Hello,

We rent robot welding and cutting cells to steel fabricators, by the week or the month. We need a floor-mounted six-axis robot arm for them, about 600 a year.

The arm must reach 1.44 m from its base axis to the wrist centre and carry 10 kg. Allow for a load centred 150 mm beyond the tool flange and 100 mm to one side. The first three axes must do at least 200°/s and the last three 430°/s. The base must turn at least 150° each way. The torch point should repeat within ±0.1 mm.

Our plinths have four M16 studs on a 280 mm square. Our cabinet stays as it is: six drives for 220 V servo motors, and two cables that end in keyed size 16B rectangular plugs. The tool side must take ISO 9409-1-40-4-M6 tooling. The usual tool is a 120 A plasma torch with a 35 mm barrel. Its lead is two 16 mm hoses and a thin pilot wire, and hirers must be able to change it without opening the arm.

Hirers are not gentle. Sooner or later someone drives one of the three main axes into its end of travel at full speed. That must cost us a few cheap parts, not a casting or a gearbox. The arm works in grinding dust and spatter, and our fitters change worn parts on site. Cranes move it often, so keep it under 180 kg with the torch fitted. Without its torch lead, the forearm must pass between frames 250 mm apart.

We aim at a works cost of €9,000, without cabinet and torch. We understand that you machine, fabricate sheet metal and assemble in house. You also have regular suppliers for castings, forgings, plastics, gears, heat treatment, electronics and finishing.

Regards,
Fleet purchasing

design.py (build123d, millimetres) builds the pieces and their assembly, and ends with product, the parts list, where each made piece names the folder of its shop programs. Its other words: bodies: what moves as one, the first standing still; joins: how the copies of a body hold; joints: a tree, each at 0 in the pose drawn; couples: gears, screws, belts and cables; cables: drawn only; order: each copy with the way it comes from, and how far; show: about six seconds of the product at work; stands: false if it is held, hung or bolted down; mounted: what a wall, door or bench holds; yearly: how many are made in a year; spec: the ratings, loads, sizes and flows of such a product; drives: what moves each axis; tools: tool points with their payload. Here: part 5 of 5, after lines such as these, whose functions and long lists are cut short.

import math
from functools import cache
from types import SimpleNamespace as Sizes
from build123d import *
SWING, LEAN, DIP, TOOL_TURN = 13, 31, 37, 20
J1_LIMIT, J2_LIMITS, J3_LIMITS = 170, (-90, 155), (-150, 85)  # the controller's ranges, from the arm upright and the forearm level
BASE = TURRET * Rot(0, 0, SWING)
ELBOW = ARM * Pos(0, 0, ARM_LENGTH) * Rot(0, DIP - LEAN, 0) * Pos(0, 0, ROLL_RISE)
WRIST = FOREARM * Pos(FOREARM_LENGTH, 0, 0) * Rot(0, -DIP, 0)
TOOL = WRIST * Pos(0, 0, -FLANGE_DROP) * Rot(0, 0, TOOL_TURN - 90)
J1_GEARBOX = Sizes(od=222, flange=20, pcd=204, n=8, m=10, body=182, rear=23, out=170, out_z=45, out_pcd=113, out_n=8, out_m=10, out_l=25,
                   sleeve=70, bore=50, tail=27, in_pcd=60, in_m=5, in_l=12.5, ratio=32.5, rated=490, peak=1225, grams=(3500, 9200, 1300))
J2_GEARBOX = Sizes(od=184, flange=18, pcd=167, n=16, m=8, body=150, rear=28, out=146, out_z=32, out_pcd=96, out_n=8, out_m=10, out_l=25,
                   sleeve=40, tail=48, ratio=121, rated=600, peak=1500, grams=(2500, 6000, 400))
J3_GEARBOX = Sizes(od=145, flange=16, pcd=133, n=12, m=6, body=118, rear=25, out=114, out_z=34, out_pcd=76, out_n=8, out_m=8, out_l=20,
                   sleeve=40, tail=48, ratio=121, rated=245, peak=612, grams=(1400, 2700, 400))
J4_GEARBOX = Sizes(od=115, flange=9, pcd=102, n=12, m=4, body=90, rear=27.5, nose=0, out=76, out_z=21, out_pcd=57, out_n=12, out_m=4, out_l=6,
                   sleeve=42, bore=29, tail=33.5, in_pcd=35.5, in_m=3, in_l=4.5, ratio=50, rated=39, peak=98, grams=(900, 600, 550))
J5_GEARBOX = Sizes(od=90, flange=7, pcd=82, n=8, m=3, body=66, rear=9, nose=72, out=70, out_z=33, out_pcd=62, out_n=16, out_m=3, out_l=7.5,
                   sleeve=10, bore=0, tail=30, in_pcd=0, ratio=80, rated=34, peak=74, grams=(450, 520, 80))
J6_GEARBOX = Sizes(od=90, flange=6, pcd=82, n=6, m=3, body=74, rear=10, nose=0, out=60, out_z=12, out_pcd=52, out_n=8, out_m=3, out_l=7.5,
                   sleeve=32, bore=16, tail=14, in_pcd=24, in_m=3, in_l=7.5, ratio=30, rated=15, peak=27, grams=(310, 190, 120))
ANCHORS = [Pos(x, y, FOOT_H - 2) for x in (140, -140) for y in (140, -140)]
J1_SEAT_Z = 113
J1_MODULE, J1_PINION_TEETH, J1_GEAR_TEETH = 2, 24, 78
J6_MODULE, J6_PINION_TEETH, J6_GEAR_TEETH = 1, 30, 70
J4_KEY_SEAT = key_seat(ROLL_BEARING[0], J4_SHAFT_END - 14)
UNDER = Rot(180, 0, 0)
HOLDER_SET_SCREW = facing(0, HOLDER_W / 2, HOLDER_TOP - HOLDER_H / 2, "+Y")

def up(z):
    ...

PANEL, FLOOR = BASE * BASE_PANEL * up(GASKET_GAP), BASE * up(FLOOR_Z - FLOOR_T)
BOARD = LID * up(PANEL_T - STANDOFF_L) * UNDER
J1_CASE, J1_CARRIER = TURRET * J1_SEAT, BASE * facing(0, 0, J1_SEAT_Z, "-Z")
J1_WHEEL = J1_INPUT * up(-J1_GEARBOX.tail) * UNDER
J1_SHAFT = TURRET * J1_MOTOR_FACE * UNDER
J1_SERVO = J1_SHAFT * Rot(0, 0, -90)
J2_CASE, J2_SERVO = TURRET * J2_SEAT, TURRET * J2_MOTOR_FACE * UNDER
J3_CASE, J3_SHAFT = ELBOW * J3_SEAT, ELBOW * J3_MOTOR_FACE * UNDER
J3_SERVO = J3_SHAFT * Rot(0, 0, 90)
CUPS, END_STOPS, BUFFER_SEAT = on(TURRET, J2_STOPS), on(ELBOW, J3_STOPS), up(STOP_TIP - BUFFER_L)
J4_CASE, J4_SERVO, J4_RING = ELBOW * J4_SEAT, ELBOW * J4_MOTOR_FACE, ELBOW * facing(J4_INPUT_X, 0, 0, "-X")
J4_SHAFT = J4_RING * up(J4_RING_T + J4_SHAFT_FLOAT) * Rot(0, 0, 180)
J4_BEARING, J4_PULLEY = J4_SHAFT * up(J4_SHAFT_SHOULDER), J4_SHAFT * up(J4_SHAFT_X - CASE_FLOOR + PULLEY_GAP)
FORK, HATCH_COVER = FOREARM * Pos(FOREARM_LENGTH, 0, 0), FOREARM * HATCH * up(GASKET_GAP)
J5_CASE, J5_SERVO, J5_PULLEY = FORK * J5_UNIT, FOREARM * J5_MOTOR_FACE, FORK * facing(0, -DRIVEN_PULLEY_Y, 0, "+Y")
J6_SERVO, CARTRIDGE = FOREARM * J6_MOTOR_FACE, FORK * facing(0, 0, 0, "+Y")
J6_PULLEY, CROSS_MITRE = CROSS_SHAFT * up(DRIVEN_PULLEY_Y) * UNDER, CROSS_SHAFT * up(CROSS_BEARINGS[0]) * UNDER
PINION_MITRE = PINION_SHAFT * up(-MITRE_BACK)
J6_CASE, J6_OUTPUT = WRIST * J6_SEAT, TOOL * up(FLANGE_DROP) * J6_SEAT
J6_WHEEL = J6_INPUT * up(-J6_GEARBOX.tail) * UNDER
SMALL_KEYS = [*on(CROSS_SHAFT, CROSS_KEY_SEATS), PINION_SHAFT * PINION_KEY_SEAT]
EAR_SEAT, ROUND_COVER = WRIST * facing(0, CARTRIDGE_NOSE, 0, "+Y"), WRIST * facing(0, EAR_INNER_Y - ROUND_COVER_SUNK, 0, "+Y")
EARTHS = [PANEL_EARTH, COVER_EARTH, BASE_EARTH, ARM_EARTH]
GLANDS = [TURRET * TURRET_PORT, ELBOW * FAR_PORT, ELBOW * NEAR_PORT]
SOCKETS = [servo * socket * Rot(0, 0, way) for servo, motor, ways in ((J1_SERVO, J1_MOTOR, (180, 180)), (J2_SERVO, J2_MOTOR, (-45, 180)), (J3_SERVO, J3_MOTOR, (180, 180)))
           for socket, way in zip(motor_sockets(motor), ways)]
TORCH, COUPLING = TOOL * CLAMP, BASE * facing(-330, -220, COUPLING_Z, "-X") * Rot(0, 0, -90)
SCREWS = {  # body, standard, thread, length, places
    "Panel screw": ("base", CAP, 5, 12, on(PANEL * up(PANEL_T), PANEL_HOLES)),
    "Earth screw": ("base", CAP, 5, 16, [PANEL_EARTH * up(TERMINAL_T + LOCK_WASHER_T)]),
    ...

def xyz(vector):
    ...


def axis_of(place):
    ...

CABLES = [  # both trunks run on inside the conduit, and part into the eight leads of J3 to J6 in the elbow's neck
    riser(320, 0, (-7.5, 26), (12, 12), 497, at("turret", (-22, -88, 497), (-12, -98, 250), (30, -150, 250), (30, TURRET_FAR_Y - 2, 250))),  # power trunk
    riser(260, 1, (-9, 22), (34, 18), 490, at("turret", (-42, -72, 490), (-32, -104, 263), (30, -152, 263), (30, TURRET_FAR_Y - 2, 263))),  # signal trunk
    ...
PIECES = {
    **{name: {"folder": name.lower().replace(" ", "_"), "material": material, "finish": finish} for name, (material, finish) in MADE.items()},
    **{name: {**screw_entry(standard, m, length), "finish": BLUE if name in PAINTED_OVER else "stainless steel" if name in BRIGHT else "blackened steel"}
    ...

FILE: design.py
def copies(*names):
    """Whole sets of screws, and single copies: "Name" stands for Name-1."""
    found = []
    for name in names:
        found += [f"{name}-{k + 1}" for k in range(len(SCREWS[name][4]))] if name in SCREWS else [name if name[0] == "@" or name.rpartition("-")[2].isdigit() else f"{name}-1"]
    return found


def numbered(name, *numbers):
    return [f"{name}-{k}" for k in numbers]


def motor_parts(name, k=1):
    return [f"{name} motor {part}-{k}" for part in ("stator", "brake", "encoder", "rotor")]


def reducer_parts(name):
    return [f"{name} reducer {part}" for part in ("case", "output", "input")]


def bearing_rings(name, k=1):
    return [f"{name} bearing {part} ring-{k}" for part in ("inner", "outer")]


def earth_parts(k):
    """The first two studs go through sheet, and have a nut."""
    return [f"Earth {part}-{k}" for part in ("terminal", "lock washer", "nut")[:2 + (k < 3)]]


def stop_parts(*numbers):
    return numbered("End stop pin", *numbers) + numbered("Elbow stop buffer", *numbers)


STUDS, NUTS = numbered("Anchor stud", 1, 2, 3, 4), numbered("Anchor nut", 1, 2, 3, 4)
LINKS = {
    "base": ["Base", "Connector panel", "Power connector", "Signal connector", *numbered("Standoff", 1, 2, 3, 4), "Battery board", "J1 cable tube", "J1 reducer output", "Torch lead coupling",
             "Tube O-ring", "Outlet O-ring", "Carrier dowel-1", "Harness clamp-2", "Floor plate", "Panel gasket", "Battery lid", *earth_parts(1), *earth_parts(3), *STUDS, *NUTS],
    "turret": ["Turret", "J1 reducer case", "J1 O-ring", "Tube seal", "Motor O-ring", "Harness clamp-1", *motor_parts("J1")[:3], "Turret deck", *numbered("Eye bolt", 1, 2), "Conduit gland-1", *numbered("Motor plug", 1, 2, 3, 4),
               "J2 reducer case", "J2 O-ring", "Input seal-1", *motor_parts("J2")[:3], "Gear bearing outer ring", "Cable mast", "J1 stop pin", *numbered("J2 stop cup", 1, 2), *numbered("Turret stop buffer", 1, 2)],
    "J1 input": ["J1 reducer input", "J1 centre gear", "Gear bearing inner ring"], "J1 rotor": ["J1 motor rotor", "J1 pinion", "Pinion washer"], "J2 rotor": ["J2 motor rotor", "J2 reducer input"],
    "lower arm": ["Lower arm", "J2 reducer output", "J3 reducer output", "Shoulder cover", "Elbow cover", *numbered("Hub O-ring", 1, 2), *numbered("Conduit clip", 1, 2),
                  "J2 load ring", "J3 load ring", "Carrier dowel-2", "J3 carrier dowel", *earth_parts(4)],
    "elbow": ["Elbow housing", "J3 reducer case", "J3 O-ring", "Input seal-2", *motor_parts("J3")[:3], *numbered("Motor plug", 5, 6), *numbered("Conduit gland", 2, 3), "J4 reducer case",
              "Roll bearing outer ring", *motor_parts("J4")[:3], "J4 motor plate", "J4 belt", "Belt cover", "Wrist connector", *earth_parts(2), "Bracket plate", "Bracket post", "Bracket bar", *numbered("Cable tie", 1, 2),
              *numbered("Retainer washer", 1, 2), "Tube bush", "Wrist gland", "Port seal", *stop_parts(1, 2)],
    "J3 rotor": ["J3 motor rotor", "J3 reducer input"], "J4 input": ["J4 reducer input", "J4 input ring", "J4 drive shaft", "Roll bearing inner ring", "J4 pulley", "J4 key", *numbered("Drive pin", 1, 2)],
    "J4 rotor": ["J4 motor rotor", "J4 motor pulley"],
    "forearm": ["Forearm", "J4 reducer output", "J4 cable tube", "Tube grommet", "Wrist lead clamp", "Near cover", "Far cover", *motor_parts("Wrist", 1)[:3], *motor_parts("Wrist", 2)[:3], *numbered("Motor plate", 1, 2),
                "J5 belt", "J6 belt", "J5 reducer case", "Cartridge", "Cross seal", *numbered("Cross bearing outer ring", 1, 2), "Ear bearing inner ring", "Hatch", "Hatch gasket"],
    "J5 input": ["J5 reducer input", "J5 pulley"], "J5 rotor": ["Wrist motor rotor-1", "Wrist motor pulley-1"], "J6 rotor": ["Wrist motor rotor-2", "Wrist motor pulley-2"],
    "wrist": ["Wrist body", "J5 reducer output", "Round cover", "Gear ear", "Ear cap", "Ear bearing outer ring", *numbered("Small bearing outer ring", 1, 2), "J6 reducer case", "J6 O-ring", "Drum cover", "Small dowel-1"],
    "cross shaft": ["Cross shaft", "J6 pulley", "Mitre gear-1", *numbered("Cross bearing inner ring", 1, 2), *numbered("Shim", 1, 3), *numbered("Small key", 1, 2)],
    "pinion shaft": ["J6 pinion shaft", "Mitre gear-2", *numbered("Small bearing inner ring", 1, 2), "Shim-2", "Small key-3"], "J6 input": ["J6 reducer input", "J6 gear"],
    "flange": ["Tool flange", "Flange O-ring", "J6 reducer output", "Tool adapter", "Flange dowel", "Spacer dowel", "Tool spacer", "Holder arm", "Torch clamp", "Stop pin", "Torch body", "Torch ring", "Torch cup", "Torch nozzle", "Torch boot"]}


def hinge(name, parent, child, place, *limits):
    return {"name": name, "type": "hinge", "on": parent, "moves": child, "at": xyz(place.position), "axis": axis_of(place), **({"range": list(limits)} if limits else {})}


def reduction(follower, joint, ratio):
    return {"follows": follower, "drive": joint, "ratio": ratio, "between": copies(f"{joint} reducer input", f"{joint} reducer output"), "unit": True}


def drive(joint, motor, box, speed, k=1):
    return {"joint": joint, "by": [f"{motor} motor stator-{k}", f"{motor} motor rotor-{k}"], "rated": box.rated, "peak": box.peak, "speed": speed, "brake": True}


def put(place, travel, *names):
    """A step of assembly that comes down the Z of a place."""
    return {"put": copies(*names), "from": axis_of(place), "travel": travel}


def screw_in(name, travel=400):
    return put(SCREWS[name][4][0], travel, name)


def group(name, first, *steps):
    return {"group": name, "steps": [{"put": copies(*first)}, *steps]}


def wound(*names):
    """An O-ring is stretched into its groove, and a belt is slipped over its pulleys while the motor is slack"""
    return {"put": copies(*names), "in_place": "wound"}


def earth_stud(k, screw):
    place, (terminal, washer, *nuts) = EARTHS[k - 1], earth_parts(k)
    return put(place, 30, terminal), put(place, 30, washer), screw_in(screw), *[put(place * UNDER, 30, nut) for nut in nuts]


def end_stop(k):
    return [put(END_STOPS[k - 1], 60, part) for part in stop_parts(k)]


def stop_cup(k):
    return [put(CUPS[k - 1], 200, f"{part}-{k}") for part in ("J2 stop cup", "Stop cup screw", "Turret stop buffer")]


def deep_key(name, place, shaft):
    """A key that is led in beside its shaft, and then pressed into its seat."""
    return {"put": copies(name), "path": [xyz(Plane(place).z_dir * 3), xyz(Plane(shaft).z_dir * 100)]}


def belt_motor(joint, motor, k, plate, servo):
    return group(f"{joint} motor", motor_parts(motor, k), put(servo, 60, plate), screw_in(f"{joint} motor screw", 150),
                 put(servo, 50, f"{motor} motor pulley-{k}"), screw_in(f"{joint} motor pulley screw", 80))


# The loom is pulled in from the turret with its contacts out of the base connectors, before its two clamps are pressed home; the wrist leads likewise, from the hatch.
ORDER = [  # belts are tensioned at the plate screws; gears and reducers are greased
    group("centre gear", ["J1 centre gear"], put(J1_WHEEL, 30, *bearing_rings("Gear"))),
    group("J1 reducer", reducer_parts("J1"), wound("J1 O-ring"), put(J1_WHEEL, 40, "@centre gear"), screw_in("J1 gear screw")),
    group("turret", ["Turret"], put(J1_CASE, 100, "J1 stop pin"), *[step for k in (1, 2) for step in stop_cup(k)], put(BASE, 300, "Cable mast"),
          put(J1_CASE, 100, "Tube seal"), put(J1_CASE, 100, "@J1 reducer"), screw_in("J1 case screw")),
    group("cable tube", ["J1 cable tube"], wound("Tube O-ring")),
    group("pedestal", ["Base"], screw_in("Deck plug"), screw_in("J1 outlet plug"), screw_in("Gauge seat screw"), put(BASE, 150, "Carrier dowel-1", "Outlet O-ring"),
          put(BASE, 150, "@cable tube"), put(BASE, 200, "@turret"), screw_in("J1 carrier screw"), *earth_stud(3, "Base earth screw"),
          put(BASE * UNDER, 80, "Harness clamp-2"), put(BASE, 200, "Harness clamp-1"), put(BASE * UNDER, 80, "Floor plate"), screw_in("Floor screw")),
    {"put": STUDS}, put(BASE, 80, "@pedestal"),
    *[{"put": [nut], "path": [[0, 0, 40], xyz((BASE * Pos(0, 1.5 * anchor.position.Y, 0)).position)]} for nut, anchor in zip(NUTS, ANCHORS)],
    group("J1 motor", motor_parts("J1"), put(J1_SERVO, 60, "J1 pinion"), put(J1_SERVO, 20, "Pinion washer"), screw_in("J1 pinion screw")),
    put(BASE, 500, "Motor O-ring"), put(BASE, 500, "@J1 motor"), screw_in("J1 motor screw"), screw_in("J1 grease plug"),
    group("J2 reducer", reducer_parts("J2"), wound("J2 O-ring")),
    put(J2_CASE, 250, "@J2 reducer"), screw_in("J2 case screw"), put(J2_SERVO * UNDER, 300, "Input seal-1"), put(J2_SERVO * UNDER, 300, *motor_parts("J2")), screw_in("J2 motor screw"),
    screw_in("J2 draw screw"), screw_in("J2 grease plug"), group("lower arm", ["Lower arm"], put(J2_CASE * UNDER, 40, *numbered("Hub O-ring", 1, 2), "Carrier dowel-2", "J3 carrier dowel")),
    put(J2_CASE, 200, "@lower arm"), put(J2_CASE, 100, "J2 load ring"), screw_in("J2 carrier screw"),
    group("J3 reducer", reducer_parts("J3"), wound("J3 O-ring")),
    group("input ring", ["J4 input ring"], put(J4_RING, 30, *numbered("Drive pin", 1, 2))),
    group("J4 reducer", reducer_parts("J4"), put(J4_RING, 20, "@input ring"), screw_in("J4 ring screw")),
    belt_motor("J4", "J4", 1, "J4 motor plate", J4_SERVO),
    group("elbow", ["Elbow housing"], *end_stop(1), *end_stop(2), put(J3_CASE, 100, "@J3 reducer"), screw_in("J3 case screw"), put(J3_SERVO * UNDER, 300, "Input seal-2"), put(J3_SERVO * UNDER, 300, *motor_parts("J3")),
          screw_in("J3 motor screw"), screw_in("J3 draw screw"), screw_in("J3 grease plug"), put(GLANDS[1], 60, "Conduit gland-2"), screw_in("Far gland screw"), put(GLANDS[2], 200, "Conduit gland-3"), screw_in("Near gland screw"),
          put(GLANDS[2], 200, "Port seal"), put(J4_SHAFT, 300, *bearing_rings("Roll")), put(J4_SHAFT, 300, *numbered("Retainer washer", 1, 2)), screw_in("Retainer screw"), put(J4_CASE, 200, "J4 drive shaft"),  # the inner ring is backed from the belt case
          put(J4_CASE, 200, "@J4 reducer"), screw_in("J4 case screw"), deep_key("J4 key", J4_SHAFT * J4_KEY_SEAT, J4_SHAFT), put(J4_SHAFT, 300, "J4 pulley"), screw_in("J4 pulley screw"), screw_in("J4 port plug"),
          put(J4_SERVO, 400, "@J4 motor"), screw_in("J4 plate screw"), wound("J4 belt")),
    put(J3_SERVO * UNDER, 400, "@elbow"), put(J2_CASE, 100, "J3 load ring"), screw_in("J3 carrier screw"), screw_in("Hub grease plug"), put(J2_CASE, 100, "Shoulder cover", "Elbow cover"), screw_in("Hub cover screw"),
    group("forearm", ["Forearm"], put(J4_SHAFT, 60, "J4 cable tube"), put(J4_SHAFT, 30, "Tube grommet"), put(J4_CASE, 500, "Wrist lead clamp")),
    put(J4_CASE, 250, "@forearm"), screw_in("Forearm screw", 600),
    group("belt cover", ["Belt cover"], put(J4_CASE, 30, "Tube bush"), put(J4_SHAFT, 30, "Wrist connector"), screw_in("Wrist connector screw"), *earth_stud(2, "Cover earth screw")),
    put(J4_SHAFT, 300, "@belt cover"), screw_in("Belt cover screw"), put(J4_SHAFT, 300, "Wrist gland"), screw_in("Wrist gland screw"),
    belt_motor("J5", "Wrist", 1, "Motor plate-1", J5_SERVO), put(J5_SERVO, 300, "@J5 motor"), screw_in("J5 plate screw"),
    belt_motor("J6", "Wrist", 2, "Motor plate-2", J6_SERVO), put(J6_SERVO, 300, "@J6 motor"), screw_in("J6 plate screw"),
    put(HATCH_COVER, 100, "Hatch gasket"), put(HATCH_COVER, 100, "Hatch"), screw_in("Hatch screw"),
    put(J4_CASE, 250, "Wrist body"), put(J5_SERVO, 150, *reducer_parts("J5")), screw_in("J5 case screw"),
    {"put": ["Round cover-1"], "path": [xyz(Plane(ROUND_COVER).z_dir * 10), [0, -200, 0]]}, screw_in("J5 output screw", 60),
    group("pinion shaft", ["J6 pinion shaft"], put(WRIST, 60, *bearing_rings("Small", 1))),
    group("gear ear", ["Gear ear"], put(WRIST * UNDER, 30, "Small dowel-1"), put(WRIST, 100, *bearing_rings("Small", 2)), put(WRIST * UNDER, 80, "@pinion shaft"), put(WRIST, 100, "Shim-2"),
          deep_key("Small key-3", SMALL_KEYS[2], WRIST), put(WRIST, 100, "Mitre gear-2"), screw_in("Pinion mitre screw"), screw_in("Ear plug"), put(EAR_SEAT, 30, *bearing_rings("Ear")),
          put(WRIST, 20, "Ear cap"), screw_in("Ear cap screw")),
    put(WRIST, 400, "@gear ear"), screw_in("Gear ear screw"),
    group("cross shaft", ["Cross shaft"], put(CROSS_MITRE, 40, *bearing_rings("Cross", 2)), put(CROSS_MITRE, 40, "Shim-3"), put(CROSS_MITRE, 40, *bearing_rings("Cross", 1)), put(CROSS_MITRE, 40, "Shim-1"),
          put(SMALL_KEYS[0], 20, *numbered("Small key", 1, 2))),
    group("cartridge", ["Cartridge"], put(CROSS_MITRE, 60, "@cross shaft"), put(CARTRIDGE, 40, "Cross seal"), put(CROSS_MITRE, 30, "Mitre gear-1"), screw_in("Cross mitre screw")),
    put(CARTRIDGE, 100, "@cartridge"), screw_in("Cartridge screw"),
    put(J5_SERVO, 60, "J5 pulley"), screw_in("J5 pulley screw", 80), wound("J5 belt"), put(J5_SERVO, 100, "Far cover"), screw_in("Far cover screw"), screw_in("Far nose screw"),
    put(J6_SERVO, 60, "J6 pulley"), screw_in("J6 pulley screw", 80), wound("J6 belt"), put(J6_SERVO, 100, "Near cover"), screw_in("Near cover screw"), screw_in("Near nose screw"),
    group("J6 reducer", reducer_parts("J6"), wound("J6 O-ring"), put(J6_WHEEL, 30, "J6 gear"), screw_in("J6 gear screw")), group("tool flange", ["Tool flange"], put(TOOL, 20, "Flange O-ring")),
    put(J6_CASE, 80, "@J6 reducer"), screw_in("J6 case screw"), put(J6_CASE, 40, "@tool flange"), screw_in("Flange screw"), screw_in("J6 grease plug", 80),
    put(J6_CASE, 40, "Drum cover"), screw_in("Drum cover screw"),
    *[put(socket, 25, f"Motor plug-{k + 1}") for k, socket in enumerate(SOCKETS)],
    put(GLANDS[0], 100, "Conduit gland-1"), screw_in("Turret gland screw"), put(J2_CASE, 100, *numbered("Conduit clip", 1, 2)), screw_in("Clip screw"), *earth_stud(4, "Arm earth screw"),
    put(BASE, 400, "Turret deck"), screw_in("Deck screw"), put(BASE, 400, *numbered("Eye bolt", 1, 2)),
    group("panel", ["Connector panel"], *earth_stud(1, "Earth screw"), put(PANEL, 40, "Power connector", "Signal connector"), screw_in("Connector screw")),
    put(PANEL, 100, "Panel gasket"), put(PANEL, 100, "@panel"), screw_in("Panel screw"),
    group("battery lid", ["Battery lid"], put(PANEL, 30, *numbered("Standoff", 1, 2, 3, 4)), put(BOARD, 30, "Battery board"), screw_in("Board screw")),
    put(PANEL, 100, "@battery lid"), screw_in("Lid screw"),
    group("bracket", ["Bracket plate"], put(ELBOW, 30, "Bracket post"), put(ELBOW, 30, "Bracket bar")),
    put(ELBOW, 100, "@bracket"), screw_in("Bracket screw"), {"put": numbered("Cable tie", 1, 2), "in_place": "tied"},
    group("adapter", ["Tool adapter"], put(TOOL, 30, "Flange dowel"), put(J6_CASE, 30, "Spacer dowel")),
    put(J6_CASE, 40, "@adapter"), screw_in("Adapter screw"), put(J6_CASE, 40, "Tool spacer"), screw_in("Spacer screw"), put(J6_CASE, 40, "Holder arm"), screw_in("Holder screw"), screw_in("Holder set screw"),
    group("clamp", ["Torch clamp"], put(TOOL * HOLDER_SET_SCREW, 40, "Stop pin"), put(TORCH, 330, "Torch body", "Torch ring", "Torch cup", "Torch nozzle", "Torch boot"), screw_in("Pinch screw")),
    put(TOOL * HOLDER_SET_SCREW * UNDER, 200, "@clamp"), screw_in("Pivot screw"), put(BASE, 100, "Torch lead coupling")]

APPROACH, LIFT_OFF, HOME = (11, -38, 50, -10.5, -24.5, -140), (15.5, 19, -27, -8.5, 19.5, 101.5), (0, 0, 0, 0, 0, 0)
SEAM = [(9.2, -29.1, 46.9, -12, -30.6, -139.8), (0.6, -29.9, 47.7, 6.2, -31.5, -95.1), (-7.2, -26.1, 43.7, 19.8, -27.5, -55.6), (-12.2, -19.2, 35.7, 23.7, -20.8, -28.1),
        (-14.3, -11, 24.9, 22.1, -13.2, -8.6), (-13.8, -2.5, 12.7, 18.5, -5.2, 6.9), (-11.6, 5.6, 0, 14.4, 2.7, 20.7), (-8.3, 13, -12.1, 10.4, 10, 33.9),
        (-4.2, 18.9, -22.2, 6.5, 16.1, 47.2), (0.3, 22.7, -28.7, 2.6, 19.8, 60.8), (5, 23.2, -29.7, -1.3, 20.4, 74.5), (9.6, 20.5, -25, -5.1, 17.7, 88.2), (13.8, 15.2, -15.9, -9, 12.3, 101.6)]


def move(angles, seconds, steady=False):
    return {"move": {f"J{k}": angle for k, angle in enumerate(angles, 1)}, "seconds": seconds, "steady": steady}


product = {
    "name": "Six-axis welding and cutting arm, 1.44 m, 10 kg",
    "yearly": 600,
    "pieces": PIECES,
    "bodies": {body: copies(*names, *[name for name, screw in SCREWS.items() if screw[0] == body]) for body, names in LINKS.items()},
    "joins": [[*copies(a, b), how] for a, b, how in [
        *[(f"Standoff-{k}", "Battery lid", "press") for k in (1, 2, 3, 4)],
        ("Harness clamp-1", "Cable mast", "press"), ("Harness clamp-2", "Base", "press"), ("Cable mast", "Turret", "press"), ("Port seal", "Conduit gland-3", "press"),
        ("Cross seal", "Cartridge", "press"), ("Flange O-ring", "Tool flange", "press"), ("Tube seal", "Turret", "press"), ("Input seal-1", "Turret", "press"), ("Input seal-2", "Elbow housing", "press"),
        ("Roll bearing outer ring", "Elbow housing", "press"), ("Roll bearing inner ring", "J4 drive shaft", "press"), ("J4 cable tube", "Forearm", "press"), ("Tube bush", "Belt cover", "press"),
        ("Hub O-ring-1", "Lower arm", "press"), ("Hub O-ring-2", "Lower arm", "press"), ("Tube grommet", "J4 cable tube", "press"), ("Wrist lead clamp", "J4 cable tube", "press"),
        # Of each of these bearings one ring is pressed; the other is a slip fit, with a retaining compound that can be undone
        ("Gear bearing inner ring", "J1 centre gear", "press"), ("Gear bearing outer ring", "Turret", "glue"), ("Ear bearing outer ring", "Gear ear", "press"), ("Ear bearing inner ring", "Cartridge", "glue"),
        *[join for k in (1, 2) for join in ((f"Cross bearing inner ring-{k}", "Cross shaft", "press"), (f"Cross bearing outer ring-{k}", "Cartridge", "glue"))],
        ("Small bearing inner ring-1", "J6 pinion shaft", "press"), ("Small bearing outer ring-1", "Gear ear", "glue"),
        ("Small bearing outer ring-2", "Gear ear", "press"), ("Small bearing inner ring-2", "J6 pinion shaft", "glue"),
        ("J1 stop pin", "Turret", "press"), *[(f"Turret stop buffer-{k}", f"J2 stop cup-{k}", "press") for k in (1, 2)],
        *[join for k in (1, 2) for join in ((f"End stop pin-{k}", "Elbow housing", "press"), (*stop_parts(k), "press"))],
        ("Carrier dowel-1", "Base", "press"), ("Carrier dowel-2", "Lower arm", "press"), ("J3 carrier dowel", "Lower arm", "press"), ("Outlet O-ring", "Base", "press"),
        ("Drive pin-1", "J4 input ring", "press"), ("Drive pin-2", "J4 input ring", "press"), ("Small dowel-1", "Gear ear", "press"), ("Spacer dowel", "Tool adapter", "press"),
        ("Bracket post", "Bracket plate", "weld"), ("Bracket bar", "Bracket post", "weld"), ("Cable tie-1", "Bracket bar", "tie"), ("Cable tie-2", "Bracket bar", "tie"),
        ("Flange dowel", "Tool adapter", "press"), ("Stop pin", "Torch clamp", "press"), ("Torch clamp", "Torch body", "clamp")]],
    "joints": [
        hinge("J1", "base", "turret", BASE * up(J1_SEAT_Z), SWING - J1_LIMIT, SWING + J1_LIMIT),
        hinge("J1 input", "turret", "J1 input", J1_WHEEL), hinge("J1 rotor", "turret", "J1 rotor", J1_SHAFT * UNDER),
        hinge("J2", "turret", "lower arm", J2_CASE * UNDER, *[limit - LEAN for limit in J2_LIMITS]), hinge("J2 rotor", "turret", "J2 rotor", J2_SERVO * UNDER),
        hinge("J3", "lower arm", "elbow", J3_CASE * UNDER, *[limit + LEAN - DIP for limit in J3_LIMITS]), hinge("J3 rotor", "elbow", "J3 rotor", J3_SERVO * UNDER),
        hinge("J4", "elbow", "forearm", J4_CASE, -150, 150), hinge("J4 input", "elbow", "J4 input", J4_PULLEY * UNDER), hinge("J4 rotor", "elbow", "J4 rotor", J4_SERVO * UNDER),
        hinge("J5", "forearm", "wrist", CARTRIDGE, DIP - 180, DIP + 45), hinge("J5 input", "forearm", "J5 input", J5_PULLEY), hinge("J5 rotor", "forearm", "J5 rotor", J5_SERVO * UNDER),
        # J4 and J6 have the bare arm's ranges; with the torch lead on, the controller is set to less of them
        hinge("J6", "wrist", "flange", TOOL, -210 - TOOL_TURN, 210 - TOOL_TURN), hinge("J6 input", "wrist", "J6 input", J6_WHEEL), hinge("pinion shaft", "wrist", "pinion shaft", PINION_MITRE),
        hinge("cross shaft", "wrist", "cross shaft", CROSS_MITRE * UNDER), hinge("J6 rotor", "forearm", "J6 rotor", J6_SERVO)],
    "couples": [
        reduction("J1 input", "J1", -J1_GEARBOX.ratio), {"follows": "J1 rotor", "drive": "J1 input", "ratio": -J1_GEAR_TEETH / J1_PINION_TEETH, "between": copies("J1 pinion", "J1 centre gear")},
        reduction("J2 rotor", "J2", J2_GEARBOX.ratio), reduction("J3 rotor", "J3", -J3_GEARBOX.ratio),
        reduction("J4 input", "J4", -J4_GEARBOX.ratio), {"follows": "J4 rotor", "drive": "J4 input", "between": copies("J4 motor pulley", "J4 pulley"), "belt": "J4 belt-1"},
        reduction("J5 input", "J5", -J5_GEARBOX.ratio), {"follows": "J5 rotor", "drive": "J5 input", "between": copies("Wrist motor pulley-1", "J5 pulley"), "belt": "J5 belt-1"},
        reduction("J6 input", "J6", -J6_GEARBOX.ratio), {"follows": "pinion shaft", "drive": "J6 input", "ratio": -J6_GEAR_TEETH / J6_PINION_TEETH, "between": copies("J6 pinion shaft", "J6 gear")},
        {"follows": "cross shaft", "drive": "pinion shaft", "ratio": 1, "between": numbered("Mitre gear", 1, 2)},
        # The cross shaft turns with the wrist too, so the J6 rotor also makes two thirds of each J5 move
        {"follows": "J6 rotor", "drive": "cross shaft", "between": copies("Wrist motor pulley-2", "J6 pulley"), "belt": "J6 belt-1"}],
    "drives": [drive("J1", "J1", J1_GEARBOX, 230), drive("J2", "J2", J2_GEARBOX, 200), drive("J3", "J3", J3_GEARBOX, 230), drive("J4", "J4", J4_GEARBOX, 430),
               drive("J5", "Wrist", J5_GEARBOX, 430), {**drive("J6", "Wrist", J6_GEARBOX, 630, 2), "with": "J5"}],
    "tools": [{"on": "Tool flange-1", "at": xyz(TOOL.position), "payload_kg": 10}],
    # Electrics. The cabinet (220 V, 4 kVA) holds the main breaker, six fused servo drives, the 24 V supply and the safety relay; the cables end at the base's two connectors
    #   Motor rail, 310 V DC link (219 V between lines; at top speed J3 needs the most, 169 V), through the drives and the power connector, where J1 and J2 have two contacts and two cores a phase.
    #     Each drive's limit gives its reducer's peak torque and no more, and a drive that meets its limit or sees a torque that it doesn't expect stops the arm. Rated current / limit, wire, and cable:
    #     J1 drive 10.7 / 25 A, 2 x 0.75 mm2, J1 power          J2 drive 13.3 / 25 A, 2 x 0.75 mm2, J2 power          J3 drive 5.3 / 10.5 A, 0.75 mm2, power trunk and J3 power
    #     J4 drive 2.8 / 6.2 A, 0.5 mm2, power trunk and J4 power          J5 drive 1.6 / 3.3 A and J6 drive 1.6 / 2.4 A, 0.34 mm2, power trunk, wrist connector and J5 or J6 power
    #   Earth: the power connector's earth contacts mate first, and their screw terminals take 4 mm2 leads to the base and to the panel's stud, whose outer end takes the site's earth.
    #     From them a core as thick as the phases, with the cable's braid, goes to each motor's frame and the link that it is bolted to. A 2.5 mm2 lead in the conduit bonds the lower arm,
    #     and another joins the wrist connector's earth poles to the belt cover. Paint is masked round all four earth screws, and each has a toothed washer.
    #   Brake rail, 24 V 5 A: a relay output of each drive, on a pair in that motor's power cable; J1 to J3 take 0.9 A each, J4 to J6 0.3 A.
    #   Encoder rail, 5 V 0.15 A from each drive, through the signal connector: supply, RS-485 and the thermal protector's pair, in the J1 and J2 encoder cables,
    #     or in the signal trunk and the J3 to J6 encoder cables. The protectors are in series on the drives' enable input.
    #   Back-up rail, 3.6 V 0.3 mA from the battery board (diodes, 100 mA fuse), by the battery lead to the signal connector, and on a pair in each encoder cable.
    #   Stop: the buttons on cabinet and pendant, and the gate of the fence that guards the arm's pinch points, open both channels of the safety relay, whose contactors cut the motor rail and the brake rail; the springs shut the brakes.
    #   Torch: 120 A and air from the plasma source, by the torch lead and its pilot wire, outside the arm. The arm has no fan.
    "cables": CABLES,
    "order": ORDER,
    "show": [move(APPROACH, 1), move(SEAM[0], 0.4), *[move(angles, 0.3, True) for angles in SEAM[1:]], move(LIFT_OFF, 0.3), move(HOME, 0.8)],
    "stands": False,
    "mounted": ["Base-1", *STUDS, "Torch lead coupling-1"],  # the floor holds the studs and the coupling, and the nuts hold the base
    "spec": {"grams": 154000}}
